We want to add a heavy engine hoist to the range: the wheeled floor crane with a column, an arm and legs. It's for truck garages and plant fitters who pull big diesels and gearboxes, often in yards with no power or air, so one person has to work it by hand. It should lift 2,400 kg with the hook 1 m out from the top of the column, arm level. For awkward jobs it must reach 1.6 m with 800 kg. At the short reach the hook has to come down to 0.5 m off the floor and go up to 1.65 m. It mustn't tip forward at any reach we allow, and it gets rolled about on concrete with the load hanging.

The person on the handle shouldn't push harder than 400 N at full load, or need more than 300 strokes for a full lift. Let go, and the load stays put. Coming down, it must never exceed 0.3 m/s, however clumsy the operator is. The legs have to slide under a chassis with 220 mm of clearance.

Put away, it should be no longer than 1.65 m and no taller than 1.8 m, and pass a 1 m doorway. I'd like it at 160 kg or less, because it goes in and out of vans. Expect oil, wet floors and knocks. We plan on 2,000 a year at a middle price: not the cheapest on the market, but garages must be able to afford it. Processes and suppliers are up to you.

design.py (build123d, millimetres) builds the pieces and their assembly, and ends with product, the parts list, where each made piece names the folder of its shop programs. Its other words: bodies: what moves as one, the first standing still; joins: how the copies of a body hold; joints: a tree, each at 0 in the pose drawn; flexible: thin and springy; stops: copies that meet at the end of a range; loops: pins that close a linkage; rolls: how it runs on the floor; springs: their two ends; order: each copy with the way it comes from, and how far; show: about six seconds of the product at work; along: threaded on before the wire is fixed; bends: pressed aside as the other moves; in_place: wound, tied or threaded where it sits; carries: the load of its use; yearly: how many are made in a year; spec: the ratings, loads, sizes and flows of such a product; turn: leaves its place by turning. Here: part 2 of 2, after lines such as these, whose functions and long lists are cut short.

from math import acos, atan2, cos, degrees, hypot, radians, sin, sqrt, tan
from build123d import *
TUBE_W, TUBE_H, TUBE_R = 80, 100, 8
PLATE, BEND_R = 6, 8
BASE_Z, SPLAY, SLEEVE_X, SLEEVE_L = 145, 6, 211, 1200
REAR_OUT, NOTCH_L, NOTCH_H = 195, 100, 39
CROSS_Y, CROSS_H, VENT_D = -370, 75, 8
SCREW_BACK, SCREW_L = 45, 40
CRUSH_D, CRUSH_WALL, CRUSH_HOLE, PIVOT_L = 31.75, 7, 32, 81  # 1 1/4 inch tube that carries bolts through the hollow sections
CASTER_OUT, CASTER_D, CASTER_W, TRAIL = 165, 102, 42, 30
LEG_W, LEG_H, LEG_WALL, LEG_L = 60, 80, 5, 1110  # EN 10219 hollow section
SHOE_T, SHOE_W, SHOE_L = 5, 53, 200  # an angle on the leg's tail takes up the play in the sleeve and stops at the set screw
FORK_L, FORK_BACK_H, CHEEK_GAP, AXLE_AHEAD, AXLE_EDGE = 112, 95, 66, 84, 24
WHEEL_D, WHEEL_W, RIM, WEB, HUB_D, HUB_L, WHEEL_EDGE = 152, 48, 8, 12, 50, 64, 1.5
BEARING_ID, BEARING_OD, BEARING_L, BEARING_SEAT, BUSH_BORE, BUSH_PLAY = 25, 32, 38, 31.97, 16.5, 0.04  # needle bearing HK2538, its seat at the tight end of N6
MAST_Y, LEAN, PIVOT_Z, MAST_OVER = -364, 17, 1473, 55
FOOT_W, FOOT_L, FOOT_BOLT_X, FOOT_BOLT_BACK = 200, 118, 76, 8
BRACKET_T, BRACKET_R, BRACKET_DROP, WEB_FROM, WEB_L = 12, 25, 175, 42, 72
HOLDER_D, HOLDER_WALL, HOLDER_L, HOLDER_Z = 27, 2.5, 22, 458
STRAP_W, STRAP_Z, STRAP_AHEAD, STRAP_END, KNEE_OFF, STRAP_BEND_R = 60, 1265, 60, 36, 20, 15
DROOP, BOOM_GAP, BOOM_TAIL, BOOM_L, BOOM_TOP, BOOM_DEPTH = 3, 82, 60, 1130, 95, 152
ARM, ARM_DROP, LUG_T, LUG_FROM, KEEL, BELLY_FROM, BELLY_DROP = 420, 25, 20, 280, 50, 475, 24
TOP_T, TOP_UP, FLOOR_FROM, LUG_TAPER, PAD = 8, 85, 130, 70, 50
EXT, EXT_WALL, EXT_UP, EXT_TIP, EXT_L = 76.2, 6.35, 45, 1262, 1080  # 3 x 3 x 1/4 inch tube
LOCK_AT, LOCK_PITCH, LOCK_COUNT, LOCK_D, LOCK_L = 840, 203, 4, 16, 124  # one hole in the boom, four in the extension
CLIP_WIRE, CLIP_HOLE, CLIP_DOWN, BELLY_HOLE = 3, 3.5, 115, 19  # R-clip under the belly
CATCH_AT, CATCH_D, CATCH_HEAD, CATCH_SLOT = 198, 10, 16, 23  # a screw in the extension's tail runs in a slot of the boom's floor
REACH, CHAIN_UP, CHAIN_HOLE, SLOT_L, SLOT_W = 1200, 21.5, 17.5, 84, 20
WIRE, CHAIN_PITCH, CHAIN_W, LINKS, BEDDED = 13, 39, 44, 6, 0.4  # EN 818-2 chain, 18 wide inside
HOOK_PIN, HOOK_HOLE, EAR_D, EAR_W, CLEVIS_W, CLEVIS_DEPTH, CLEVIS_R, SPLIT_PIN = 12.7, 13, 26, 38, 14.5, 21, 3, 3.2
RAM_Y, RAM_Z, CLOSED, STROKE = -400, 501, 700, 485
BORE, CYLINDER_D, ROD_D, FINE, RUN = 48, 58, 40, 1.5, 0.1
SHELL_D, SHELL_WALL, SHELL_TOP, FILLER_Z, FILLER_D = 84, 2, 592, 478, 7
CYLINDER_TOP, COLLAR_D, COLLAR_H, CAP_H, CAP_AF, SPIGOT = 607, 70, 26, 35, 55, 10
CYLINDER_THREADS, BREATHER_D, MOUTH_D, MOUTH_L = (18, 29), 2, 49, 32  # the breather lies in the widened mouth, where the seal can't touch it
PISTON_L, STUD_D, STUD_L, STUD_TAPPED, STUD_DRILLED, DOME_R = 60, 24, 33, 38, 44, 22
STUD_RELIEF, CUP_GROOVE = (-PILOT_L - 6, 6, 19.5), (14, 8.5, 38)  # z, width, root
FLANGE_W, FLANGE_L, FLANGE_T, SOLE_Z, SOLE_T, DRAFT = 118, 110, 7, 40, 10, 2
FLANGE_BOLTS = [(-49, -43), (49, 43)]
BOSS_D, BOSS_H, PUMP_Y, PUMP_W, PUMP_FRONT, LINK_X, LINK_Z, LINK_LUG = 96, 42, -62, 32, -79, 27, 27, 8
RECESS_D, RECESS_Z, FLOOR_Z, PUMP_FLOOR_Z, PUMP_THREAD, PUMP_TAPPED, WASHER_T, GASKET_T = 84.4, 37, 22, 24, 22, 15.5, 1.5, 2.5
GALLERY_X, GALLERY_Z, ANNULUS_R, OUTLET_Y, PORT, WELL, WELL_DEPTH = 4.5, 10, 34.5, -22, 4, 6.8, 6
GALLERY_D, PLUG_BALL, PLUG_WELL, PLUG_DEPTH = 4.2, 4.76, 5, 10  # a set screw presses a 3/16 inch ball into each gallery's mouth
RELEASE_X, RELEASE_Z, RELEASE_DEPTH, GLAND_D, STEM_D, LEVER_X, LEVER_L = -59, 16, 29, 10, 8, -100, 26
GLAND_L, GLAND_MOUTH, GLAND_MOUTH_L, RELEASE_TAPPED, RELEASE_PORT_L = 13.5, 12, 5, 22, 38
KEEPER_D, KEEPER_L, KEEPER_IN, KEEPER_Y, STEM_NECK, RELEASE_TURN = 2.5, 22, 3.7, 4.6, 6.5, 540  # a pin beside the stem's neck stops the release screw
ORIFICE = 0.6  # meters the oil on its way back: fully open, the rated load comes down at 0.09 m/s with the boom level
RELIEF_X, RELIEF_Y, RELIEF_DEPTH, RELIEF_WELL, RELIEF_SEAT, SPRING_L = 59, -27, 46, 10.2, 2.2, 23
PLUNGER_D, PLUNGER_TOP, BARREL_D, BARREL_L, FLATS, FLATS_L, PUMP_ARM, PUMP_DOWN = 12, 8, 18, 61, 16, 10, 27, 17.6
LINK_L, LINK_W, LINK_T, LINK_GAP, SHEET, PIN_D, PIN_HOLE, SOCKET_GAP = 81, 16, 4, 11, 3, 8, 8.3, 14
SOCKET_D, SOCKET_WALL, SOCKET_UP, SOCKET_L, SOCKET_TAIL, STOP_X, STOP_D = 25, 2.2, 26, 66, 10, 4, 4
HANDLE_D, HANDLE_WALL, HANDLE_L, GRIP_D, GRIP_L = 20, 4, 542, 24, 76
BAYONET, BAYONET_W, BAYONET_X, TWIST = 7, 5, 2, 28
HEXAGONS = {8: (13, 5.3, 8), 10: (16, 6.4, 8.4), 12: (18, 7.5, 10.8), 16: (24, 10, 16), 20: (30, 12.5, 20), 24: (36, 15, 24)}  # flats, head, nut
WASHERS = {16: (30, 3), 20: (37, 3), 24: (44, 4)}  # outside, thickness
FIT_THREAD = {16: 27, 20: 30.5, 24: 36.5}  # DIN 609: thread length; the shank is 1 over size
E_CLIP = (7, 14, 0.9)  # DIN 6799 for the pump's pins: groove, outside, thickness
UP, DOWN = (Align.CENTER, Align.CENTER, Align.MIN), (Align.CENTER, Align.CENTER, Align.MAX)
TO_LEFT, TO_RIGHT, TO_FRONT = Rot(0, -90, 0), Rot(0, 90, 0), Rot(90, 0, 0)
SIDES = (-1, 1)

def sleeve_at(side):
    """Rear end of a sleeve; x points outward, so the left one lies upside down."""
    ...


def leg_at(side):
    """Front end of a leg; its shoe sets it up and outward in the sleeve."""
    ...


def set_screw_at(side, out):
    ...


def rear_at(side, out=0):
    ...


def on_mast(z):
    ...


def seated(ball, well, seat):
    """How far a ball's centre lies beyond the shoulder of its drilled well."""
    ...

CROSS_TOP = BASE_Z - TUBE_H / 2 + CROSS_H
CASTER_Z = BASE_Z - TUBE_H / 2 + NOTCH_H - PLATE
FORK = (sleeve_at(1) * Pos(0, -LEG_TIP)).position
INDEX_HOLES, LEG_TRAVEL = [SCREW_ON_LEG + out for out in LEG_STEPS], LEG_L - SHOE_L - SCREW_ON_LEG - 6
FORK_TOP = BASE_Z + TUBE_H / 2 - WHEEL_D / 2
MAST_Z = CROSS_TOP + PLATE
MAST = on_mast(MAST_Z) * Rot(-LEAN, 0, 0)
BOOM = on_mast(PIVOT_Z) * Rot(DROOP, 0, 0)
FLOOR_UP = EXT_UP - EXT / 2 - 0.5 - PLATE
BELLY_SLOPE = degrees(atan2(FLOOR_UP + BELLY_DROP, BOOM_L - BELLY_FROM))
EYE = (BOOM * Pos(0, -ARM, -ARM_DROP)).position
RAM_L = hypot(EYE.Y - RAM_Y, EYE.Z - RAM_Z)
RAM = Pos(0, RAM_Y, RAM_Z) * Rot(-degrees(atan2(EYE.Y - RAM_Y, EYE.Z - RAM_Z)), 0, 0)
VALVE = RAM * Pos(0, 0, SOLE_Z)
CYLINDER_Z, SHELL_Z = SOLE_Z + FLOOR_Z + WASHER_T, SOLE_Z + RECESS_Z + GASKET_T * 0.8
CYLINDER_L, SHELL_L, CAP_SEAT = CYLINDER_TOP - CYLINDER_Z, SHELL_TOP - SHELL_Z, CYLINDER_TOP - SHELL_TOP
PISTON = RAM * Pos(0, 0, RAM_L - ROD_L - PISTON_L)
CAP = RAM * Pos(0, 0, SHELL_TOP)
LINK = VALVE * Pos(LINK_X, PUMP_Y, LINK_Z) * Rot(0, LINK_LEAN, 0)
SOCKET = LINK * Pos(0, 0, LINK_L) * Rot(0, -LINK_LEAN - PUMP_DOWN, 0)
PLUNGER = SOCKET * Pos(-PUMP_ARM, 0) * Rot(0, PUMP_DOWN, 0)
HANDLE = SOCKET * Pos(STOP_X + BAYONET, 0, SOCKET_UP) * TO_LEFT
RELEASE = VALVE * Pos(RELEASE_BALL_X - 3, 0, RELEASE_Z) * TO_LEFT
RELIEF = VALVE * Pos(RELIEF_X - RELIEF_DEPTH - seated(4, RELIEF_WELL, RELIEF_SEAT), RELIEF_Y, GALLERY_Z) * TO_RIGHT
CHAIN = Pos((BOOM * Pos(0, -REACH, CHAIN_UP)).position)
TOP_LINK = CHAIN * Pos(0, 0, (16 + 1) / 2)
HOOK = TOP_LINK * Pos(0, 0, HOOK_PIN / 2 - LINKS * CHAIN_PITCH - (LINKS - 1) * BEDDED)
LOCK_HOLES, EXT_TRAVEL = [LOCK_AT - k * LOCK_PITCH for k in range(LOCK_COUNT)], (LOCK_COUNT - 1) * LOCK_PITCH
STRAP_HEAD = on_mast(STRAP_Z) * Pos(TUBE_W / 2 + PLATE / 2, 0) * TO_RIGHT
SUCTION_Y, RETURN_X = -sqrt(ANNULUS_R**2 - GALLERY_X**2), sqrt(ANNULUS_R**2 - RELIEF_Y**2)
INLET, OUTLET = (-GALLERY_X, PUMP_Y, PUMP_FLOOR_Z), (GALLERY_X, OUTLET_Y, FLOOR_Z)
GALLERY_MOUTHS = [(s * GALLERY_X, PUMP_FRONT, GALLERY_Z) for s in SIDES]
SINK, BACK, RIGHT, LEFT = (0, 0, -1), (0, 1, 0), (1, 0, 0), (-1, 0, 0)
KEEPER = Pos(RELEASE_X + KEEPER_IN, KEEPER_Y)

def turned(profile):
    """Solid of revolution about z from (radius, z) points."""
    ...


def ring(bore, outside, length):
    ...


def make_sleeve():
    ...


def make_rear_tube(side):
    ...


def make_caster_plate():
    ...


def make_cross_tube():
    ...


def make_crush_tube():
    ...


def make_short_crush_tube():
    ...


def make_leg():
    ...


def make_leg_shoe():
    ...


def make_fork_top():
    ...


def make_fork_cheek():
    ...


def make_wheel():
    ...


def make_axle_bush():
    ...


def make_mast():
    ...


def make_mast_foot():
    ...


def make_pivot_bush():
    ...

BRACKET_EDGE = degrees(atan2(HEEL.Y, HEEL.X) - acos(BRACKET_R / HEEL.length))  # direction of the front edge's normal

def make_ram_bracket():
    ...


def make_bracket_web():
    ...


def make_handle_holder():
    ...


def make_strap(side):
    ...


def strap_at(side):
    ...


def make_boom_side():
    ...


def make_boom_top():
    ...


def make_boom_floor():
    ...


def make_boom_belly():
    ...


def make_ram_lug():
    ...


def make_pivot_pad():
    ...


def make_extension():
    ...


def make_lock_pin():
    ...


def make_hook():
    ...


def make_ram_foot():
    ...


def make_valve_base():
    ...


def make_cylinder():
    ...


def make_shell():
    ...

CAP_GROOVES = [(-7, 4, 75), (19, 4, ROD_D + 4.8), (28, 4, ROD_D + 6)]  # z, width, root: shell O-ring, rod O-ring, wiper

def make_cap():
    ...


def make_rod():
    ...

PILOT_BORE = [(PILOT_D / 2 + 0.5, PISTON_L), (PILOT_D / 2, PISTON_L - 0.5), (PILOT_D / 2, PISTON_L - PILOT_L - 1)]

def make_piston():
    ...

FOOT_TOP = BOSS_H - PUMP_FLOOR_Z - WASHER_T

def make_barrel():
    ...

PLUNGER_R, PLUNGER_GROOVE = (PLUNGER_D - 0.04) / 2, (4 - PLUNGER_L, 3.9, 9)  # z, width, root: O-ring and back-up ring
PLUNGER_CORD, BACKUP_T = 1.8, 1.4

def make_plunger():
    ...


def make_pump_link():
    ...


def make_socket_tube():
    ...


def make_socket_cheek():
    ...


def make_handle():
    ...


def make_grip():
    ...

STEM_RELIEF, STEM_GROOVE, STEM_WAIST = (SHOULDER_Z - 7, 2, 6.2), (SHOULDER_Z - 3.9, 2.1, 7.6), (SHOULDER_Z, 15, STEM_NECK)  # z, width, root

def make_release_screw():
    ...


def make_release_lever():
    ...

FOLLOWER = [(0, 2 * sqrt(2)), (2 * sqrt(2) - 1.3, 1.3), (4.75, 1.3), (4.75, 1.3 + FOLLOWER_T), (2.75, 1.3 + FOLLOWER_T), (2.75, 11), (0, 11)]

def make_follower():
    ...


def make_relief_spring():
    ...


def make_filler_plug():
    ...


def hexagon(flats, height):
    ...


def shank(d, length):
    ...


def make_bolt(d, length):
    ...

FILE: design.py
def make_fit_bolt(d, length):
    with BuildPart() as bolt:
        add([make_bolt(d, length), shank(d + 1, length - FIT_THREAD[d])])
    return bolt.part


def make_nut(d):
    with BuildPart() as nut:
        add(hexagon(HEXAGONS[d][0], HEXAGONS[d][2]))
        Hole(d / 2)
    return nut.part


def make_washer(d):
    return ring(d + 1, *WASHERS[d])

def make_plug(d, length):
    with BuildPart() as plug:
        add(shank(d, length))
        with BuildSketch():
            RegularPolygon(d / 4, 6, major_radius=False)
        extrude(amount=-0.39 * d, mode=Mode.SUBTRACT)
    return plug.part


def make_catch_screw():
    with BuildPart() as screw:
        add([Cylinder(CATCH_HEAD / 2, 6, align=UP, mode=Mode.PRIVATE), shank(CATCH_D, 10)])
        with BuildSketch(Plane.XY.offset(6)):
            RegularPolygon(3.5, 6, major_radius=False)
        extrude(amount=-4.5, mode=Mode.SUBTRACT)
    return screw.part


def make_pump_pin():
    r, root, end = PIN_D / 2, E_CLIP[0] / 2, -PIN_GRIP - E_CLIP[2] - 0.05
    return turned([(0, 2.5), (r, 2.5), (r + 1.5, 1), (r + 1.5, 0), (r, 0), (r, -PIN_GRIP), (root, -PIN_GRIP), (root, end), (r, end), (r, end - 2.25), (0, end - 2.25)])


def make_e_clip():
    root, outside, thickness = E_CLIP
    with BuildPart() as clip:
        with BuildSketch():
            Circle(outside / 2)
            Circle(root / 2, mode=Mode.SUBTRACT)
            Rectangle(outside, 0.84 * root, align=(Align.MIN, Align.CENTER), mode=Mode.SUBTRACT)
        extrude(amount=thickness)
    return clip.part


def make_hook_pin():
    r, end = HOOK_PIN / 2, -HOOK_GRIP - 5
    with BuildPart() as pin:
        add(turned([(0, 3), (r, 3), (r + 1.5, 1.5), (r + 1.5, 0), (r, 0), (r, end + 1), (r - 1, end), (0, end)]))
        with Locations(Pos(0, 0, -HOOK_GRIP) * TO_LEFT):
            Hole(SPLIT_PIN / 2)
    return pin.part


def bent_wire(path, d):
    with BuildPart() as wire:
        with BuildSketch(Plane(path @ 0, z_dir=path % 0)):
            Circle(d / 2)
        sweep(path=path)
    return wire.part


def make_split_pin():
    r = HOOK_PIN / 2
    leg = [(-r, 10), (-r - 0.9, 0.75), (r + 0.1, 0.75), (r + 1.5, 2.6), (r + 5.5, 2.6)]
    with BuildLine() as path:
        FilletPolyline(*leg, *[(x, -y) for x, y in reversed(leg)], radius=1.2)
    return bent_wire(path.wire(), 1.4)


def make_lock_clip():
    with BuildLine() as path:
        hump = CenterArc((0, 0), (LOCK_D + CLIP_WIRE) / 2 - 0.2, 130, 100)
        JernArc(hump @ 0, -(hump % 0), 6, 80)
        waist = JernArc(hump @ 1, hump % 1, 6, -70)
        back = PolarLine(waist @ 1, 24, direction=waist % 1)
        loop = JernArc(back @ 1, back % 1, -(back @ 1).X / (1 + cos(radians(20))), 200)
        Line(loop @ 1, (0, 20))
    return bent_wire(path.wire(), CLIP_WIRE)


def make_backup_ring():
    with BuildPart() as backup:
        add(ring(PLUNGER_GROOVE[2], 2 * PLUNGER_R, BACKUP_T))
        Box(PLUNGER_D, 0.1, PLUNGER_D, rotation=(60, 0, 0), align=(Align.MIN, Align.CENTER, Align.CENTER), mode=Mode.SUBTRACT)  # scarf cut
    return backup.part


def make_o_ring(bore, cord):
    return Torus((bore + cord) / 2, cord / 2)


def make_cup_seal(z, width, root, bore):
    """U-cup in its groove; the lips point down, toward the pressure."""
    a, b, lip, low, top = root / 2, bore / 2, (bore - root) / 16, z + 0.5, z + width
    return turned([(a - lip / 2, low), (a + 2 * lip, low), ((a + b) / 2, (low + top) / 2), (b - 2 * lip, low), (b + lip / 2, low), (b, top), (a, top)])


def make_chain():
    """Hangs from the inside of its top link."""
    with BuildSketch(Plane.YZ) as path:
        SlotOverall(CHAIN_PITCH + WIRE, CHAIN_W - WIRE, rotation=90)
    link = bent_wire(path.sketch.wire(), WIRE)
    with BuildPart() as chain:
        with Locations([Pos(0, 0, -CHAIN_PITCH / 2 - k * (CHAIN_PITCH + BEDDED)) * Rot(0, 0, 90 * k) for k in range(LINKS)]):
            add(link)
    return chain.part


def make_caster_stem():
    return turned([(0, -9), (27, -9), (30, -6), (30, -2), (28, 0), (8, 0), (8, 30), (0, 30)])


def make_caster_fork():
    top, half = CASTER_Z - 9 - CASTER_D / 2, 30
    with BuildPart() as fork:
        with BuildSketch(Plane.YZ):
            with Locations((-TRAIL, 0)):
                Circle(15)
            with Locations((0, top)):
                Rectangle(60, 8, align=(Align.CENTER, Align.MAX))
            make_hull()
        extrude(amount=half, both=True)
        fillet(fork.edges().group_by(Axis.Z)[-1].filter_by(Axis.Y), 3)
        with Locations((0, 0, top - 7)):
            Box(2 * half - 10, 200, 200, align=DOWN, mode=Mode.SUBTRACT)
        with Locations(Pos(0, -TRAIL) * TO_LEFT):
            Hole(6)
    return fork.part


def make_caster_axle():
    with BuildPart() as axle:
        add([Pos(0, 0, -30) * Rot(180, 0, 0) * make_bolt(12, 75), Pos(0, 0, 30) * hexagon(18, 10.8)])
    return axle.part


def make_caster_wheel():
    r, w = CASTER_D / 2, CASTER_W / 2
    half = [(6.1, 24.5), (14, 24.5), (16, 6), (r - 9, 6), (r - 7, w), (r - 2, w), (r, w - 2)]
    return turned([*half, *[(x, -z) for x, z in reversed(half)]])


def axle_at(side):
    return Pos(side * FORK.X, FORK.Y - AXLE_AHEAD, WHEEL_D / 2)


def caster_at(side, z):
    stem = rear_at(side, CASTER_OUT).position
    return Pos(stem.X, stem.Y, z)


def shoe_at(side):
    """Lower inner corner of a leg's tail; the left shoe is turned end for end."""
    return leg_at(side) * Pos(-LEG_W / 2 - SHOE_T, LEG_L - SHOE_L / 2, -side * (LEG_H / 2 + SHOE_T)) * Rot(90 - 90 * side, 0, 0) * Pos(0, SHOE_L / 2)


def beyond(head, grip, washer=0):
    """Where a washer, nut or clip stands on its bolt or pin."""
    return head * Pos(0, 0, -grip - washer) * Rot(180, 0, 0)


# Bolts with nuts: where the head bears, and the grip
FORK_W, BOOM_W = CHEEK_GAP + 2 * PLATE, BOOM_GAP + 2 * PLATE
AXLE_BOLTS = [(axle_at(s) * Pos(s * FORK_W / 2, 0) * Rot(0, 90 * s, 0), FORK_W) for s in SIDES]
CHAIN_BOLT = (BOOM * Pos(-EXT / 2, -REACH, CHAIN_UP) * TO_LEFT * Rot(0, 0, 30), EXT)
MAST_BOLTS = [(Pos(s * FOOT_BOLT_X, CROSS_Y + FOOT_BOLT_BACK, MAST_Z), CROSS_H + PLATE) for s in SIDES]
STRAP_BOLTS = [*[(sleeve_at(s) * Pos(TUBE_W / 2, -STRAP_AHEAD) * TO_RIGHT, TUBE_W + PLATE) for s in SIDES], (STRAP_HEAD * Pos(0, 0, PLATE / 2), TUBE_W + 2 * PLATE)]
PIVOT_BOLT = (BOOM * Pos(-BOOM_W / 2 - PLATE, 0) * TO_LEFT, BOOM_W + 2 * PLATE)
FOOT_BOLT = (Pos(-TUBE_W / 2, RAM_Y, RAM_Z) * TO_LEFT, TUBE_W)
EYE_BOLT = (BOOM * Pos(-BOOM_W / 2, -ARM, -ARM_DROP) * TO_LEFT, BOOM_W)
WASHER_SEATS = [beyond(*b) for b in (*AXLE_BOLTS, CHAIN_BOLT, *STRAP_BOLTS[:2])] + [caster_at(s, CASTER_Z + PLATE) for s in SIDES]

CLEVIS_PIN, HOOK_GRIP = HOOK * Pos(0, -EAR_W / 2 - 0.5) * TO_FRONT, EAR_W + 3
PIN_GRIP = SOCKET_GAP + 2 * SHEET + 0.6
PUMP_PINS = [place * Pos(0, 0.3 - PIN_GRIP / 2) * TO_FRONT * Rot(0, 0, turn) for place, turn in ((SOCKET, 180), (SOCKET * Pos(-PUMP_ARM, 0), 0), (LINK, 180))]
PLUG_BALLS = [VALVE * Pos(mouth) * Pos(0, PLUG_DEPTH + seated(PLUG_BALL, PLUG_WELL, GALLERY_D)) * TO_FRONT for mouth in GALLERY_MOUTHS]
BALLS = [VALVE * Pos(well) * Pos(0, 0, -WELL_DEPTH - seated(6, WELL, PORT)) for well in (INLET, OUTLET)] + [RELEASE * Pos(0, 0, -3)]
LOCK = BOOM * Pos(0, -LOCK_AT, TOP_UP + TOP_T)
LOCK_CLIP = LOCK * Pos(0, 0, -CLIP_DOWN)

if __name__ == "__main__":
    assembly = Compound(children=[
        *[sleeve_at(s) * make_sleeve() for s in SIDES],  # Sleeve
        rear_at(-1) * make_rear_tube(-1),  # Left rear tube-1
        rear_at(1) * make_rear_tube(1),  # Right rear tube-1
        *[rear_at(s, CASTER_OUT) * Rot(0, 0, 90 - 90 * s) * Pos(0, TUBE_W / 2, NOTCH_H - TUBE_H / 2) * make_caster_plate() for s in SIDES],  # Caster plate
        Pos(0, CROSS_Y, CROSS_TOP - CROSS_H / 2) * make_cross_tube(),  # Cross tube-1
        *[place * Pos(TUBE_W / 2, 0) * TO_LEFT * make_crush_tube() for place in [sleeve_at(s) * Pos(0, -STRAP_AHEAD) for s in SIDES] + [on_mast(STRAP_Z)]],  # Crush tube
        *[head * Pos(0, 0, -grip) * make_short_crush_tube() for head, grip in MAST_BOLTS],  # Short crush tube
        *[set_screw_at(s, TUBE_W / 2) * make_nut(12) for s in SIDES],  # Weld nut
        *[set_screw_at(s, (LEG_W - SHOE_T) / 2 + SCREW_L) * make_bolt(12, SCREW_L) for s in SIDES],  # Set screw
        *[caster_at(s, CASTER_Z) * make_caster_stem() for s in SIDES],  # Caster stem

        *[caster_at(s, CASTER_D / 2) * make_caster_fork() for s in SIDES],  # Caster fork
        *[caster_at(s, CASTER_D / 2) * Pos(0, -TRAIL) * TO_LEFT * make_caster_axle() for s in SIDES],  # Caster axle
        *[caster_at(s, CASTER_D / 2) * Pos(0, -TRAIL) * TO_LEFT * make_caster_wheel() for s in SIDES],  # Caster wheel
        *[leg_at(s) * make_leg() for s in SIDES],  # Leg
        *[shoe_at(s) * make_leg_shoe() for s in SIDES],  # Leg shoe
        *[axle_at(s) * Pos(-TUBE_W / 2, AXLE_AHEAD, FORK_TOP) * make_fork_top() for s in SIDES],  # Fork top
        *[axle_at(s) * Pos(k * (CHEEK_GAP + PLATE) / 2, 0) * make_fork_cheek() for s in SIDES for k in SIDES],  # Fork cheek
        *[axle_at(s) * TO_LEFT * make_wheel() for s in SIDES],  # Wheel
        *[axle_at(s) * Pos(BEARING_L / 2, 0) * TO_LEFT * ring(BEARING_ID, BEARING_OD, BEARING_L) for s in SIDES],  # Needle bearing
        *[axle_at(s) * Pos(CHEEK_GAP / 2, 0) * TO_LEFT * make_axle_bush() for s in SIDES],  # Axle bush
        MAST * make_mast(),  # Mast-1
        Pos(0, CROSS_Y, CROSS_TOP) * make_mast_foot(),  # Mast foot-1
        on_mast(PIVOT_Z) * Pos(PIVOT_L / 2, 0) * TO_LEFT * make_pivot_bush(),  # Pivot bush-1
        *[Pos(s * (TUBE_W - BRACKET_T) / 2, RAM_Y, RAM_Z) * make_ram_bracket() for s in SIDES],  # Ram bracket
        Pos(0, RAM_Y, RAM_Z) * Rot(BRACKET_EDGE + 90, 0, 0) * Pos(0, WEB_FROM, 2 - BRACKET_R) * make_bracket_web(),  # Bracket web-1
        on_mast(HOLDER_Z) * Rot(-LEAN, 0, 0) * Pos(-(TUBE_W + HOLDER_D) / 2, 0, -HOLDER_L / 2) * make_handle_holder(),  # Handle holder-1
        strap_at(-1) * make_strap(-1),  # Left strap-1
        strap_at(1) * make_strap(1),  # Right strap-1
        *[BOOM * Pos(s * (BOOM_GAP + PLATE) / 2, 0) * make_boom_side() for s in SIDES],  # Boom side
        BOOM * Pos(0, 0, TOP_UP) * make_boom_top(),  # Boom top-1
        BOOM * Pos(0, 0, FLOOR_UP) * make_boom_floor(),  # Boom floor-1
        BOOM * Pos(0, -BOOM_L, FLOOR_UP) * Rot(-BELLY_SLOPE, 0, 0) * make_boom_belly(),  # Boom belly-1
        *[BOOM * Pos(s * (BOOM_GAP - LUG_T) / 2, 0) * make_ram_lug() for s in SIDES],  # Ram lug
        *[BOOM * Pos(s * (BOOM_W + PLATE) / 2, 0) * make_pivot_pad() for s in SIDES],  # Pivot pad
        BOOM * Pos(0, 0, EXT_UP) * make_extension(),  # Extension-1
        BOOM * Pos(0, -CATCH_AT, EXT_UP - EXT / 2) * Rot(180, 0, 0) * make_catch_screw(),  # Catch screw-1
        LOCK * make_lock_pin(),  # Lock pin-1
        LOCK_CLIP * make_lock_clip(),  # Lock clip-1
        TOP_LINK * make_chain(),  # Chain-1
        HOOK * make_hook(),  # Hook-1
        CLEVIS_PIN * make_hook_pin(),  # Hook pin-1
        CLEVIS_PIN * Pos(0, 0, -HOOK_GRIP) * make_split_pin(),  # Split pin-1
        RAM * make_ram_foot(),  # Ram foot-1
        VALVE * make_valve_base(),  # Valve base-1
        *[VALVE * Pos(x, y, FLANGE_T) * make_bolt(8, 30) for x, y in FLANGE_BOLTS],  # Flange bolt
        *[beyond(VALVE * Pos(x, y), SOLE_T) * make_nut(8) for x, y in FLANGE_BOLTS],  # Flange nut
        *[place * Sphere(PLUG_BALL / 2) for place in PLUG_BALLS],  # Gallery ball
        *[place * Pos(0, 0, PLUG_BALL / 2 + 6) * make_plug(6, 6) for place in PLUG_BALLS],  # Gallery plug
        *[place * Sphere(3) for place in BALLS],  # Valve ball
        RELIEF * Sphere(2),  # Overload ball-1
        RELIEF * make_follower(),  # Follower-1
        RELIEF * Pos(0, 0, FOLLOWER[3][1]) * make_relief_spring(),  # Overload spring-1
        RELIEF * Pos(0, 0, FOLLOWER[3][1] + SPRING_L + 12) * make_plug(12, 12),  # Overload screw-1
        RELEASE * make_release_screw(),  # Release screw-1
        RELEASE * Pos(0, 0, STEM_GROOVE[0] + STEM_GROOVE[1] / 2) * make_o_ring(7.6, 1.5),  # Stem O-ring-1
        VALVE * KEEPER * Pos(0, 0, 1.5) * ring(1.5, KEEPER_D + 0.08, KEEPER_L),  # Keeper pin-1
        VALVE * Pos(LEVER_X, 0, RELEASE_Z) * make_release_lever(),  # Release lever-1
        VALVE * Pos(0, 0, FLOOR_Z) * ring(52, 56, WASHER_T),  # Cylinder washer-1
        RAM * Pos(0, 0, CYLINDER_Z) * make_cylinder(),  # Cylinder-1
        VALVE * Pos(0, 0, RECESS_Z) * ring(77, SHELL_D, GASKET_T),  # Shell gasket-1
        RAM * Pos(0, 0, SHELL_Z) * make_shell(),  # Shell-1
        RAM * Pos(0, -SHELL_D / 2, FILLER_Z) * TO_FRONT * make_filler_plug(),  # Filler plug-1
        CAP * make_cap(),  # Cap-1
        CAP * Pos(0, 0, CAP_GROOVES[0][0] + 2) * make_o_ring(75, 3),  # Shell O-ring-1
        CAP * Pos(0, 0, CAP_GROOVES[1][0] + 2) * make_o_ring(39, 3),  # Rod O-ring-1
        CAP * Pos(0, 0, CAP_GROOVES[2][0] + 0.2) * ring(ROD_D - 0.8, ROD_D + 6, 3.6),  # Wiper-1
        PISTON * make_piston(),  # Piston-1
        PISTON * make_cup_seal(*CUP_GROOVE, BORE),  # Piston seal-1
        PISTON * Pos(0, 0, PISTON_L) * make_rod(),  # Rod-1
        VALVE * Pos(0, PUMP_Y, PUMP_FLOOR_Z) * ring(16, 20, WASHER_T),  # Barrel washer-1
        VALVE * Pos(0, PUMP_Y, PUMP_FLOOR_Z + WASHER_T) * make_barrel(),  # Barrel-1
        PLUNGER * make_plunger(),  # Plunger-1
        PLUNGER * Pos(0, 0, PLUNGER_GROOVE[0] + (PLUNGER_GROOVE[1] - BACKUP_T) / 2) * make_o_ring(PLUNGER_GROOVE[2], PLUNGER_CORD),  # Plunger seal-1
        PLUNGER * Pos(0, 0, PLUNGER_GROOVE[0] + PLUNGER_GROOVE[1] - BACKUP_T) * make_backup_ring(),  # Back-up ring-1
        *[LINK * Rot(0, 0, turn) * make_pump_link() for turn in (0, 180)],  # Pump link
        SOCKET * Pos(SOCKET_TAIL, 0, SOCKET_UP) * TO_LEFT * make_socket_tube(),  # Socket tube-1
        *[SOCKET * Pos(0, s * (SOCKET_GAP + SHEET) / 2) * make_socket_cheek() for s in SIDES],  # Socket cheek
        SOCKET * Pos(STOP_X, 12, SOCKET_UP) * TO_FRONT * ring(2.4, STOP_D + 0.08, 24),  # Stop pin-1
        *[head * make_pump_pin() for head in PUMP_PINS],  # Pump pin
        *[beyond(head, PIN_GRIP) * make_e_clip() for head in PUMP_PINS],  # Pump clip
        HANDLE * make_handle(),  # Handle-1
        HANDLE * Pos(0, 0, HANDLE_L + 3 - GRIP_L) * make_grip(),  # Grip-1
        *[head * make_bolt(16, 100) for head, grip in (*AXLE_BOLTS, *MAST_BOLTS)],  # Bolt M16x100
        *[head * make_bolt(16, 120) for head, grip in STRAP_BOLTS],  # Bolt M16x120
        CHAIN_BOLT[0] * make_fit_bolt(16, 100),  # Chain bolt-1
        *[place * make_washer(16) for place in WASHER_SEATS],  # Washer M16
        *[place * make_nut(16) for place in [seat * Pos(0, 0, 3) for seat in WASHER_SEATS] + [beyond(*b) for b in (*MAST_BOLTS, STRAP_BOLTS[2])]],  # Nut M16
        PIVOT_BOLT[0] * make_fit_bolt(20, 135),  # Pivot bolt-1
        FOOT_BOLT[0] * make_fit_bolt(24, 115),  # Foot bolt-1
        beyond(*PIVOT_BOLT) * make_washer(20),  # Washer M20-1
        beyond(*PIVOT_BOLT, 3) * make_nut(20),  # Nut M20-1
        EYE_BOLT[0] * make_fit_bolt(24, 130),  # Eye bolt-1
        *[beyond(*b) * make_washer(24) for b in (EYE_BOLT, FOOT_BOLT)],  # Washer M24
        *[beyond(*b, 4) * make_nut(24) for b in (EYE_BOLT, FOOT_BOLT)],  # Nut M24
    ])


def way(place, *local):
    """A direction of a placed piece, in the product's frame."""
    return list((place * Pos(*local)).position - place.position)


def copies(name, *numbers):
    return [f"{name}-{n}" for n in numbers]


def put(names, direction=None, travel=60):
    step = {"put": [n if n[-1].isdigit() or n[0] == "@" else n + "-1" for n in names.split(", ")]}
    return {**step, "from": direction, "travel": travel} if direction else step


def bolted(place, bolt, *behind):
    return [put(bolt, way(place[0], 0, 0, 1), 140), *[put(name, way(place[0], 0, 0, -1), 40) for name in behind]]


def pinned(n):
    return [put(f"Pump pin-{n}", RAM_FRONT), put(f"Pump clip-{n}", way(PUMP_PINS[n - 1], *LEFT), 30)]


def joint(name, kind, on, moves, place, axis, **more):
    return {"name": name, "type": kind, "on": on, "moves": moves, "at": list(place.position), "axis": way(place, *axis), **more}


def made(name, material, finish, **more):
    return {name: {"folder": name.lower().replace(" ", "_"), "material": material, "finish": finish, **more}}


def thread(male, d, pitch, start, end):
    return {"male": male, "d": d, "pitch": pitch, "from": list(start), "to": list(end)}


def in_base(*point):
    return list((VALVE * Pos(*point)).position)


def lift_at(length):
    post, arm = (BOOM.position - RAM.position).length, hypot(ARM, ARM_DROP)
    return degrees(acos((post**2 + arm**2 - length**2) / (2 * post * arm)) - acos((post**2 + arm**2 - RAM_L**2) / (2 * post * arm)))


RED, BLACK, ZINC, S355, S235, FREE = "#d92428 paint", "#16191a paint", "zinc steel", "structural steel S355", "mild steel S235", "free-cutting steel 11SMnPb30"
X, Y, Z, DOWNWARD, FORWARD = (1, 0, 0), (0, 1, 0), (0, 0, 1), (0, 0, -1), (0, -1, 0)
RAM_UP, RAM_DOWN, RAM_FRONT, BOOM_OUT = way(RAM, *Z), way(RAM, *DOWNWARD), way(RAM, *FORWARD), way(BOOM, *FORWARD)
HANDS = ((1, -1, "left"), (2, 1, "right"))
# Load chart: 26.7, 17.8, 13.3 and 8.9 kN at the four reaches, with the legs in their first to fourth hole; fully in, they are stowed.
# The overload valve guards the 12 ton ram while it is pumped; at the longer reaches only the chart limits the load
RATED, RELIEF_BAR, PUMP_SWING = 26700, 600, 87
REACH_RANGE = [(CATCH_HEAD - CATCH_SLOT) / 2, EXT_TRAVEL + (CATCH_SLOT - CATCH_HEAD) / 2]
CASTER = "4 in swivel caster with forged steel wheel and M16 stem, 900 kg"  # 7.9 kN at most: rated load, boom down, legs right out

product = {
    "name": "Engine hoist",
    "yearly": 2000,
    "pieces": {
        **{k: v for name in ("Sleeve", "Left rear tube", "Right rear tube", "Cross tube", "Crush tube", "Short crush tube", "Mast", "Mast foot", "Pivot bush", "Ram bracket", "Bracket web",
                             "Boom side", "Boom top", "Boom floor", "Boom belly", "Ram lug", "Pivot pad", "Left strap", "Right strap", "Caster plate", "Socket tube",
                             "Socket cheek", "Pump link")
           for k, v in made(name, S355, RED).items()},
        **{k: v for name in ("Handle holder", "Shell") for k, v in made(name, S235, RED).items()},
        **{k: v for name in ("Leg", "Leg shoe", "Fork top", "Fork cheek", "Extension") for k, v in made(name, S355, BLACK).items()},
        **made("Handle", "steel C45", RED),  # cold-drawn tube
        **made("Wheel", "cast iron", BLACK),
        **made("Axle bush", "bearing steel 100Cr6", "steel"),
        **made("Lock pin", "steel C45", ZINC),
        **made("Hook", "alloy steel 42CrMo4", ZINC),
        **made("Ram foot", "ductile iron", RED),

        **made("Valve base", "ductile iron", RED, threads=[
            thread(False, CYLINDER_D, FINE, (0, 0, RECESS_Z), (0, 0, FLOOR_Z)), thread(False, PUMP_THREAD, FINE, (0, PUMP_Y, BOSS_H), (0, PUMP_Y, BOSS_H - PUMP_TAPPED)),
            thread(False, 8, 1.25, (RELEASE_X + GLAND_L, 0, RELEASE_Z), (RELEASE_X + RELEASE_TAPPED, 0, RELEASE_Z))]),
        **made("Cylinder", "alloy steel 42CrMo4", "steel", threads=[  # tube bought tempered
            thread(True, CYLINDER_D, FINE, (0, 0, 0), (0, 0, CYLINDER_THREADS[0])), thread(True, CYLINDER_D, FINE, (0, 0, CYLINDER_L), (0, 0, CYLINDER_L - CYLINDER_THREADS[1]))]),
        **made("Cap", FREE, RED, threads=[thread(False, CYLINDER_D, FINE, (0, 0, -SPIGOT), (0, 0, CAP_SEAT))]),
        **made("Rod", "steel C45", "chrome", threads=[thread(True, STUD_D, 3, (0, 0, -STUD_L), (0, 0, STUD_RELIEF[0]))]),
        **made("Piston", FREE, "steel", threads=[thread(False, STUD_D, 3, (0, 0, PILOT_BORE[-1][1]), (0, 0, PISTON_L - STUD_TAPPED))]),
        **made("Barrel", "steel C45", RED, threads=[thread(True, PUMP_THREAD, FINE, (0, 0, 3), (0, 0, FOOT_TOP))]),
        **made("Plunger", "alloy steel 42CrMo4", "steel"),
        **made("Release screw", "steel C45", RED, threads=[thread(True, 8, 1.25, (0, 0, 3.5), (0, 0, STEM_RELIEF[0]))]),
        **made("Release lever", S235, RED),
        **made("Follower", FREE, "steel"),
        **made("Overload spring", "spring steel", "steel"),
        **made("Filler plug", "rubber NBR", "#e8756a rubber"),
        **made("Grip", "rubber NBR", "black rubber"),
        "Caster stem": {"bought": CASTER, "finish": ZINC, "threads": [thread(True, 16, 2, (0, 0, 30), (0, 0, 0))]},
        "Caster fork": {"bought": CASTER, "finish": BLACK},
        "Caster axle": {"bought": CASTER, "finish": ZINC},
        "Caster wheel": {"bought": CASTER, "finish": BLACK},
        "Chain": {"bought": "grade 80 chain EN 818-2 13 x 39, 18 inside, six links", "finish": ZINC, "material": "alloy steel 42CrMo4"},
        "Needle bearing": {"bought": "needle roller bearing HK2538", "finish": "steel"},
        "Weld nut": {"bought": "uncoated hexagon nut M12", "finish": RED, "material": S235, "threads": [thread(False, 12, 1.75, (0, 0, 0), (0, 0, HEXAGONS[12][2]))]},
        "Set screw": {"bought": "ISO4017 M12x40"},
        "Hook pin": {"bought": "hardened clevis pin 12.7 x 46 with cross hole", "finish": ZINC, "material": "alloy steel 42CrMo4"},
        "Split pin": {"bought": "split pin ISO1234 3.2 x 25", "finish": ZINC, "material": S235},

        "Lock clip": {"bought": "R-clip, wire 3, for a 16 pin", "finish": ZINC, "material": "spring steel", "flexible": True},
        "Catch screw": {"bought": "low head cap screw DIN7984 M10 x 10", "finish": ZINC, "threads": [thread(True, CATCH_D, 1.5, (0, 0, 0), (0, 0, -10))]},
        "Flange bolt": {"bought": "ISO4017 M8x30", "finish": RED},
        "Gallery ball": {"bought": f"BALL {PLUG_BALL}"},
        "Gallery plug": {"bought": "ISO4026 M6x6", "finish": RED},
        "Overload screw": {"bought": "ISO4026 M12x12", "finish": RED},
        "Valve ball": {"bought": "BALL 6"},
        "Overload ball": {"bought": "BALL 4"},
        "Stem O-ring": {"bought": "ORING 7.6x1.5", "material": "rubber NBR"},
        "Shell O-ring": {"bought": "ORING 75x3", "material": "rubber NBR"},
        "Rod O-ring": {"bought": "ORING 39x3", "material": "rubber NBR"},
        "Wiper": {"bought": "rod wiper 40 x 46", "finish": "black rubber", "material": "rubber NBR"},
        "Piston seal": {"bought": "polyurethane U-cup seal 38 x 48 x 8 with back-up ring, 700 bar", "finish": "blue rubber", "material": "TPU"},
        "Plunger seal": {"bought": "ORING 9x1.8", "material": "rubber NBR"},  # 90 Shore
        "Back-up ring": {"bought": "scarf-cut back-up ring 9 x 12 x 1.4", "finish": "white plastic", "material": "acetal (POM)", "flexible": True},
        "Shell gasket": {"bought": "flat gasket 77 x 84 x 2.5", "finish": "black rubber", "material": "rubber NBR"},
        "Cylinder washer": {"bought": "copper sealing ring 52 x 56 x 1.5", "finish": "copper", "material": "copper"},
        "Barrel washer": {"bought": "copper sealing ring DIN7603 16 x 20 x 1.5", "finish": "copper", "material": "copper"},
        "Stop pin": {"bought": "spring pin ISO8752 4 x 24", "finish": RED, "material": "spring steel"},
        "Keeper pin": {"bought": "spring pin ISO8752 2.5 x 22", "finish": "steel", "material": "spring steel"},
        "Pump pin": {"bought": "hardened grooved clevis pin 8 x 24", "finish": RED, "material": "alloy steel 42CrMo4"},
        "Pump clip": {"bought": "DIN6799 7"},
        **{f"Bolt M16x{n}": {"bought": f"hexagon bolt ISO4014 M16 x {n}, class 10.9", "finish": ZINC, "threads": [thread(True, 16, 2, (0, 0, 38 - n), (0, 0, -n))]} for n in (100, 120)},
        **{f"Washer M{d}": {"bought": f"ISO7089 M{d}"} for d in (16, 20)},
        **{name: {"bought": f"all-metal lock nut DIN980 M{d}, class 10", "finish": finish, "threads": [thread(False, d, pitch, (0, 0, 0), (0, 0, HEXAGONS[d][2]))]}
           for name, d, pitch, finish in (("Flange nut", 8, 1.25, RED), ("Nut M16", 16, 2, ZINC), ("Nut M20", 20, 2.5, ZINC), ("Nut M24", 24, 3, ZINC))},
        # These four are greased pins: their lock nuts are run up to touch, not tightened
        **{name: {"bought": f"fit bolt DIN609 M{d} x {n}, class 12.9, zinc flake", "finish": ZINC, "threads": [thread(True, d, pitch, (0, 0, FIT_THREAD[d] - n), (0, 0, -n))]}
           for name, d, pitch, n in (("Chain bolt", 16, 2, 100), ("Pivot bolt", 20, 2.5, 135), ("Foot bolt", 24, 3, 115), ("Eye bolt", 24, 3, 130))},
        "Washer M24": {"bought": "plain washer M24", "finish": ZINC},
    },
    "bodies": {
        "frame": ["Cross tube-1"],
        **{body: names for n, s, hand in HANDS for body, names in {
            f"{hand} leg": [f"{p}-{n}" for p in ("Leg", "Leg shoe", "Fork top", "Axle bush", "Bolt M16x100", "Washer M16", "Nut M16")] + copies("Fork cheek", 2 * n - 1, 2 * n),
            f"{hand} wheel": [f"Wheel-{n}", f"Needle bearing-{n}"],
            f"{hand} set screw": [f"Set screw-{n}"],
            f"{hand} caster": [f"Caster fork-{n}", f"Caster axle-{n}"],
            f"{hand} caster wheel": [f"Caster wheel-{n}"]}.items()},
        "boom": [*copies("Boom side", 1, 2), *copies("Ram lug", 1, 2), *copies("Pivot pad", 1, 2), "Boom top-1", "Boom floor-1", "Boom belly-1", "Pivot bolt-1", "Washer M20-1", "Nut M20-1",
                 "Eye bolt-1", "Washer M24-1", "Nut M24-1"],
        "lock pin": ["Lock pin-1"],
        "lock clip": ["Lock clip-1"],
        "extension": ["Extension-1", "Catch screw-1", "Chain bolt-1", "Washer M16-3", "Nut M16-3"],
        "chain": ["Chain-1"],
        "hook": ["Hook-1", "Hook pin-1", "Split pin-1"],
        "ram": [f"{p}-1" for p in ("Ram foot", "Valve base", "Keeper pin", "Overload spring", "Overload screw", "Cylinder washer", "Cylinder", "Shell gasket",
                                   "Shell", "Filler plug", "Cap", "Shell O-ring", "Rod O-ring", "Wiper", "Barrel washer", "Barrel")]
        + [f"{p}-{n}" for p in ("Flange bolt", "Flange nut", "Gallery ball", "Gallery plug") for n in (1, 2)],
        "rod": ["Rod-1", "Piston-1", "Piston seal-1"],
        "inlet ball": ["Valve ball-1"],
        "outlet ball": ["Valve ball-2"],
        "release ball": ["Valve ball-3"],
        "overload ball": ["Overload ball-1", "Follower-1"],
        "release screw": ["Release screw-1", "Release lever-1", "Stem O-ring-1"],
        "link": ["Pump link-1", "Pump pin-3", "Pump clip-3"],
        "front link": ["Pump link-2"],
        "socket": ["Socket tube-1", *copies("Socket cheek", 1, 2), *copies("Pump pin", 1, 2), *copies("Pump clip", 1, 2), "Stop pin-1"],
        "plunger": ["Plunger-1", "Plunger seal-1", "Back-up ring-1"],
        "handle": ["Handle-1", "Grip-1"],
    },
    "joins": [
        *[[a, b, "weld"] for n, s, hand in HANDS for a, b in (  # MIG fillet and butt welds
            (f"Sleeve-{n}", "Cross tube-1"), (f"Sleeve-{n}", f"{hand.title()} rear tube-1"), (f"Caster plate-{n}", f"{hand.title()} rear tube-1"), (f"Weld nut-{n}", f"Sleeve-{n}"),
            (f"Crush tube-{n}", f"Sleeve-{n}"), (f"Short crush tube-{n}", "Cross tube-1"),
            (f"Leg-{n}", f"Fork top-{n}"), (f"Fork cheek-{2 * n - 1}", f"Fork top-{n}"), (f"Fork cheek-{2 * n}", f"Fork top-{n}"),
            (f"Ram bracket-{n}", "Mast-1"), (f"Ram bracket-{n}", "Bracket web-1"), (f"Socket cheek-{n}", "Socket tube-1"),
            (f"Leg shoe-{n}", f"Leg-{n}"), (f"Ram lug-{n}", "Boom floor-1"), (f"Ram lug-{n}", "Boom belly-1"),
            *[(f"Boom side-{n}", other) for other in ("Boom top-1", "Boom floor-1", "Boom belly-1", f"Ram lug-{n}", f"Pivot pad-{n}")])],
        *[[a, b, "weld"] for a, b in (("Left rear tube-1", "Right rear tube-1"), ("Mast-1", "Mast foot-1"), ("Mast-1", "Pivot bush-1"), ("Mast-1", "Handle holder-1"),
                                      ("Mast-1", "Crush tube-3"), ("Boom belly-1", "Boom floor-1"))],
        ["Overload screw-1", "Valve base-1", "glue"], ["Rod-1", "Piston-1", "glue"],  # thread lock, which also seals
        *[[a, b, "press"] for a, b in (("Needle bearing-1", "Wheel-1"), ("Needle bearing-2", "Wheel-2"), ("Release screw-1", "Release lever-1"), ("Stop pin-1", "Socket tube-1"),
                                       ("Keeper pin-1", "Valve base-1"), ("Grip-1", "Handle-1"), ("Filler plug-1", "Shell-1"))],
    ],
    "joints": [
        # Lift (39 below to 33 above level), ram tilt, the links and the plunger (30) take their ranges from the loops
        joint("lift", "hinge", "frame", "boom", BOOM, LEFT),
        joint("ram tilt", "hinge", "frame", "ram", RAM, X),
        # The oil under the piston, shut in by its seal and by the outlet and release balls, holds the stroke, not friction
        joint("stroke", "slide", "ram", "rod", PISTON, Z, range=[CLOSED - RAM_L, CLOSED + STROKE - RAM_L], holds_by=["Piston seal-1", "Cylinder-1"]),
        joint("link swing", "hinge", "ram", "link", LINK, Y),
        joint("front link swing", "hinge", "ram", "front link", LINK, Y),
        joint("pump", "hinge", "link", "socket", SOCKET, Y, range=[0, PUMP_SWING], holds_by="hand"),
        joint("plunger", "slide", "ram", "plunger", PLUNGER, Z),
        joint("handle twist", "hinge", "socket", "handle", HANDLE, Z, range=[-TWIST - 1, 1]),  # once twisted it also pulls out, to stow in its holder
        joint("release", "screw", "ram", "release screw", RELEASE, Z, pitch=1.25, range=[0, RELEASE_TURN]),
        joint("inlet valve", "slide", "ram", "inlet ball", BALLS[0], Z, range=[0, 3], after={"pump": 40}, holds_by="load"),
        joint("outlet valve", "slide", "ram", "outlet ball", BALLS[1], Z, range=[0, 3], holds_by="load"),
        joint("release valve", "slide", "ram", "release ball", BALLS[2], Z, range=[0, 1.25], after={"release": 360}, holds_by="load"),
        joint("overload valve", "slide", "ram", "overload ball", RELIEF, Z, range=[0, 1], holds_by="load"),
        joint("clip", "slide", "boom", "lock clip", LOCK_CLIP, FORWARD, range=[0, 40], comes_out=True, holds_by=["Lock clip-1", "Lock pin-1"]),
        joint("lock", "slide", "boom", "lock pin", LOCK, Z, range=[0, LOCK_L + 5], after={"clip": 40}, comes_out=True, holds_by="hand"),
        joint("reach", "slide", "boom", "extension", BOOM * Pos(0, -BOOM_L, EXT_UP), FORWARD, range=REACH_RANGE, after={"clip": 40, "lock": LOCK_L + 5},
              holds_by=["Lock pin-1", "Extension-1"]),
        joint("chain swing", "hinge", "extension", "chain", CHAIN, X, slack=True),
        joint("hook swing", "hinge", "chain", "hook", HOOK, Y, slack=True),
        *[j for n, s, hand in HANDS for j in (
            joint(f"{hand} clamp", "screw", "frame", f"{hand} set screw", set_screw_at(s, 0), Z, pitch=1.75, range=[0, 4850], comes_out=True),
            joint(f"{hand} leg", "slide", "frame", f"{hand} leg", sleeve_at(s) * Pos(0, -SLEEVE_L), FORWARD, range=[0, LEG_TRAVEL], after={f"{hand} clamp": 360},
                  holds_by=[f"Set screw-{n}", f"Leg-{n}"]),
            joint(f"{hand} wheel", "hinge", f"{hand} leg", f"{hand} wheel", axle_at(s), X),
            joint(f"{hand} swivel", "hinge", "frame", f"{hand} caster", caster_at(s, CASTER_Z), Z),
            joint(f"{hand} caster wheel", "hinge", f"{hand} caster", f"{hand} caster wheel", caster_at(s, CASTER_D / 2) * Pos(0, -TRAIL), X))],
    ],
    "loops": [
        {"between": ["rod", "boom"], "at": list(EYE), "axis": X},
        {"between": ["socket", "plunger"], "at": list(PLUNGER.position), "axis": RAM_FRONT},
        {"between": ["socket", "front link"], "at": list(SOCKET.position), "axis": RAM_FRONT},
    ],
    "stops": [
        {"joint": "stroke", "at": CLOSED - RAM_L, "between": ["Piston-1", "Valve base-1"]},
        {"joint": "stroke", "at": CLOSED + STROKE - RAM_L, "between": ["Piston-1", "Cap-1"]},
        {"joint": "pump", "at": 0, "between": ["Plunger-1", "Valve base-1"]},
        {"joint": "pump", "at": PUMP_SWING, "between": ["Pump link-1", "Plunger-1"]},
        {"joint": "release", "at": RELEASE_TURN, "between": ["Release screw-1", "Keeper pin-1"]},
        *[{"joint": "reach", "at": end, "between": ["Catch screw-1", "Boom floor-1"]} for end in REACH_RANGE],
        *[{"joint": f"{hand} leg", "at": LEG_TRAVEL, "between": [f"Leg shoe-{n}", f"Set screw-{n}"]} for n, s, hand in HANDS],
    ],
    "bends": [["Lock clip-1", "Lock pin-1"]],
    "springs": [{"copy": "Overload spring-1", "from": ["overload ball", list((RELIEF * Pos(0, 0, FOLLOWER[3][1])).position)],
                 "to": ["ram", list((RELIEF * Pos(0, 0, FOLLOWER[3][1] + SPRING_L)).position)]}],
    "rolls": {"along": FORWARD, "wheels": [[f"{hand} {wheel.lower()}", f"{wheel}-{n}"] for n, s, hand in HANDS for wheel in ("Wheel", "Caster wheel")]},
    "order": [
        put("Cross tube"), put("Sleeve-1", LEFT), put("Sleeve-2", X), put("Left rear tube", Y), put("Right rear tube", Y),
        put("Caster plate-1, Caster plate-2", DOWNWARD), put("Weld nut-1", X, 20), put("Weld nut-2", LEFT, 20),
        put("Short crush tube-1, Short crush tube-2", Z, 90), *[put(f"Crush tube-{n}", way(sleeve_at(s), *X), 90) for n, s, hand in HANDS],
        *[step for n, s, hand in HANDS for step in (
            put(f"Caster stem-{n}, Caster fork-{n}, Caster axle-{n}, Caster wheel-{n}", DOWNWARD),
            *[{"put": [f"{p} M16-{5 + n}"], "path": [[0, 0, 27], way(sleeve_at(s), 70, 0, 0)]} for p in ("Washer", "Nut")],
            {"group": f"{hand} wheel", "steps": [put(f"Wheel-{n}"), put(f"Needle bearing-{n}", LEFT), put(f"Axle bush-{n}", X, 70)]},
            {"group": f"{hand} leg", "steps": [put(f"Leg-{n}"), put(f"Leg shoe-{n}", DOWNWARD), put(f"Fork top-{n}", FORWARD),
                                               put(f"Fork cheek-{2 * n - 1}, Fork cheek-{2 * n}", FORWARD, 110),
                                               put(f"@{hand} wheel", FORWARD, 120), *bolted(AXLE_BOLTS[n - 1], f"Bolt M16x100-{n}", f"Washer M16-{n}", f"Nut M16-{n}")]},
            put(f"@{hand} leg", way(sleeve_at(s), *FORWARD), LEG_L + 20), put(f"Set screw-{n}", way(set_screw_at(s, 0), *Z)))],
        {"group": "mast", "steps": [put("Mast"), put("Mast foot", DOWNWARD), put("Pivot bush, Crush tube-3", X, 90), put("Ram bracket-1, Ram bracket-2", FORWARD),
                                    put("Bracket web", FORWARD), put("Handle holder", LEFT)]},
        put("@mast", Z), *bolted(MAST_BOLTS[0], "Bolt M16x100-3", "Nut M16-8"), *bolted(MAST_BOLTS[1], "Bolt M16x100-4", "Nut M16-9"),
        put("Left strap", Z, 120), put("Right strap", Z, 120), *bolted(STRAP_BOLTS[2], "Bolt M16x120-3", "Nut M16-10"),
        *[step for n in (1, 2) for step in bolted(STRAP_BOLTS[n - 1], f"Bolt M16x120-{n}", f"Washer M16-{3 + n}", f"Nut M16-{3 + n}")],
        # The floor's seams and the lugs are welded from below while the boom is still open; the belly closes it last
        {"group": "boom", "steps": [put("Boom side-1"), put("Boom floor", X), put("Boom top", X), put("Boom side-2", X), put("Ram lug-1, Ram lug-2", way(BOOM, *DOWNWARD)),
                                    put("Pivot pad-1", LEFT), put("Pivot pad-2", X), put("Boom belly", way(BOOM, *DOWNWARD))]},
        {"group": "release", "steps": [put("Release screw"), put("Release lever", LEFT), put("Stem O-ring", X)]},
        {"group": "cap", "steps": [put("Cap"), put("Shell O-ring", RAM_DOWN), put("Rod O-ring", RAM_DOWN), put("Wiper", RAM_UP)]},
        {"group": "rod", "steps": [put("Rod"), put("@cap", RAM_DOWN, 400), put("Piston", RAM_DOWN), put("Piston seal", RAM_DOWN)]},
        {"group": "plunger", "steps": [put("Plunger"), put("Back-up ring", RAM_DOWN), put("Plunger seal", RAM_DOWN)]},
        {"group": "socket", "steps": [put("Socket tube"), put("Socket cheek-1, Socket cheek-2", RAM_DOWN), put("Stop pin", RAM_FRONT)]},
        {"group": "ram", "steps": [
            put("Valve base"), put("Gallery ball-1, Gallery ball-2", RAM_FRONT), put("Gallery plug-1, Gallery plug-2", RAM_FRONT),
            put("Valve ball-1, Valve ball-2", RAM_UP), put("Valve ball-3", LEFT),
            put("@release", LEFT), put("Keeper pin", RAM_DOWN),
            put("Ram foot", RAM_DOWN), put("Flange bolt-1, Flange bolt-2", RAM_UP), put("Flange nut-1, Flange nut-2", RAM_DOWN),
            put("Cylinder washer, Barrel washer, Shell gasket", RAM_UP), put("Cylinder", RAM_UP), put("Barrel", RAM_UP),
            put("Shell", RAM_UP, 600), put("@rod", RAM_UP, 400), put("@plunger", RAM_UP, 80),
            put("Pump link-1, Pump link-2", X), *pinned(3), put("@socket", RAM_UP), *pinned(1), *pinned(2),
            # Last comes the overload valve: the ram is filled, and the screw is set against a gauge before its sealant cures
            *[put(p, X) for p in ("Overload ball", "Follower", "Overload spring", "Overload screw")], put("Filler plug", RAM_FRONT)]},
        put("@ram", FORWARD, 150), *bolted(FOOT_BOLT, "Foot bolt", "Washer M24-2", "Nut M24-2"),
        put("@boom", Z, 150), *bolted(PIVOT_BOLT, "Pivot bolt", "Washer M20-1", "Nut M20-1"), *bolted(EYE_BOLT, "Eye bolt", "Washer M24-1", "Nut M24-1"),
        put("Extension", BOOM_OUT, EXT_L), put("Catch screw", way(BOOM, *DOWNWARD), 120), put("Lock pin", way(BOOM, *Z), 140), put("Lock clip", BOOM_OUT),
        {"group": "chain", "steps": [put("Chain"), put("Hook", DOWNWARD), put("Hook pin", FORWARD), {**put("Split pin"), "in_place": "opened"}]},
        put("@chain", DOWNWARD), *bolted(CHAIN_BOLT, "Chain bolt", "Washer M16-3", "Nut M16-3"),
        {"group": "handle", "steps": [put("Handle"), put("Grip", way(HANDLE, *Z), 90)]}, {**put("@handle", way(HANDLE, *Z), 80), "turn": {"at": list(HANDLE.position), "axis": way(HANDLE, *Z), "angle": -TWIST}},
    ],
    "show": [
        *[{"move": move, "seconds": 0.5} for out in (80, 160, 240) for move in ({"pump": 55}, {"pump": 0, "stroke": out, "chain swing": lift_at(RAM_L + out)})],
        {"move": {"roll": 300}, "seconds": 1},
        {"move": {"release": 180}, "seconds": 0.5},
        {"move": {"stroke": -140, "chain swing": lift_at(RAM_L - 140)}, "seconds": 2},
    ],
    "carries": [{"on": ["Hook-1"], "newtons": RATED}],

    "spec": {
        "size": [None, 1460, 1570],
        "work": [{"drive": "pump", "by": "arm", "out": "plunger", "travel": 30, "newtons": 6400}],
        "loads": [{"joint": "pump", "newtons": 400}, {"in": "Cylinder-1", "bar": RELIEF_BAR}, {"in": "Barrel-1", "bar": RELIEF_BAR}],
        "flows": [
            {"of": "hydraulic oil", "bar": RELIEF_BAR, "in": in_base(-21, 0, FLOOR_Z + 1), "out": in_base(-ANNULUS_R, 0, BOSS_H), "bore": ORIFICE,
             "open": {"release": 360, "release valve": 1.25}, "shut": {"release": 0, "release valve": 0}},
            {"of": "hydraulic oil", "bar": RELIEF_BAR, "in": in_base(-GALLERY_X, SUCTION_Y, BOSS_H), "out": in_base(0, 0, FLOOR_Z + 6), "bore": 2,
             "open": {"pump": 40, "inlet valve": 2, "outlet valve": 2}, "shut": {"pump": 40, "inlet valve": 0, "outlet valve": 0}},
            {"of": "hydraulic oil", "bar": RELIEF_BAR, "in": in_base(GALLERY_X, PUMP_Y, GALLERY_Z), "out": in_base(RETURN_X, RELIEF_Y, BOSS_H), "bore": 0.5,
             "open": {"overload valve": 1}, "shut": {"overload valve": 0}}],
    },
}
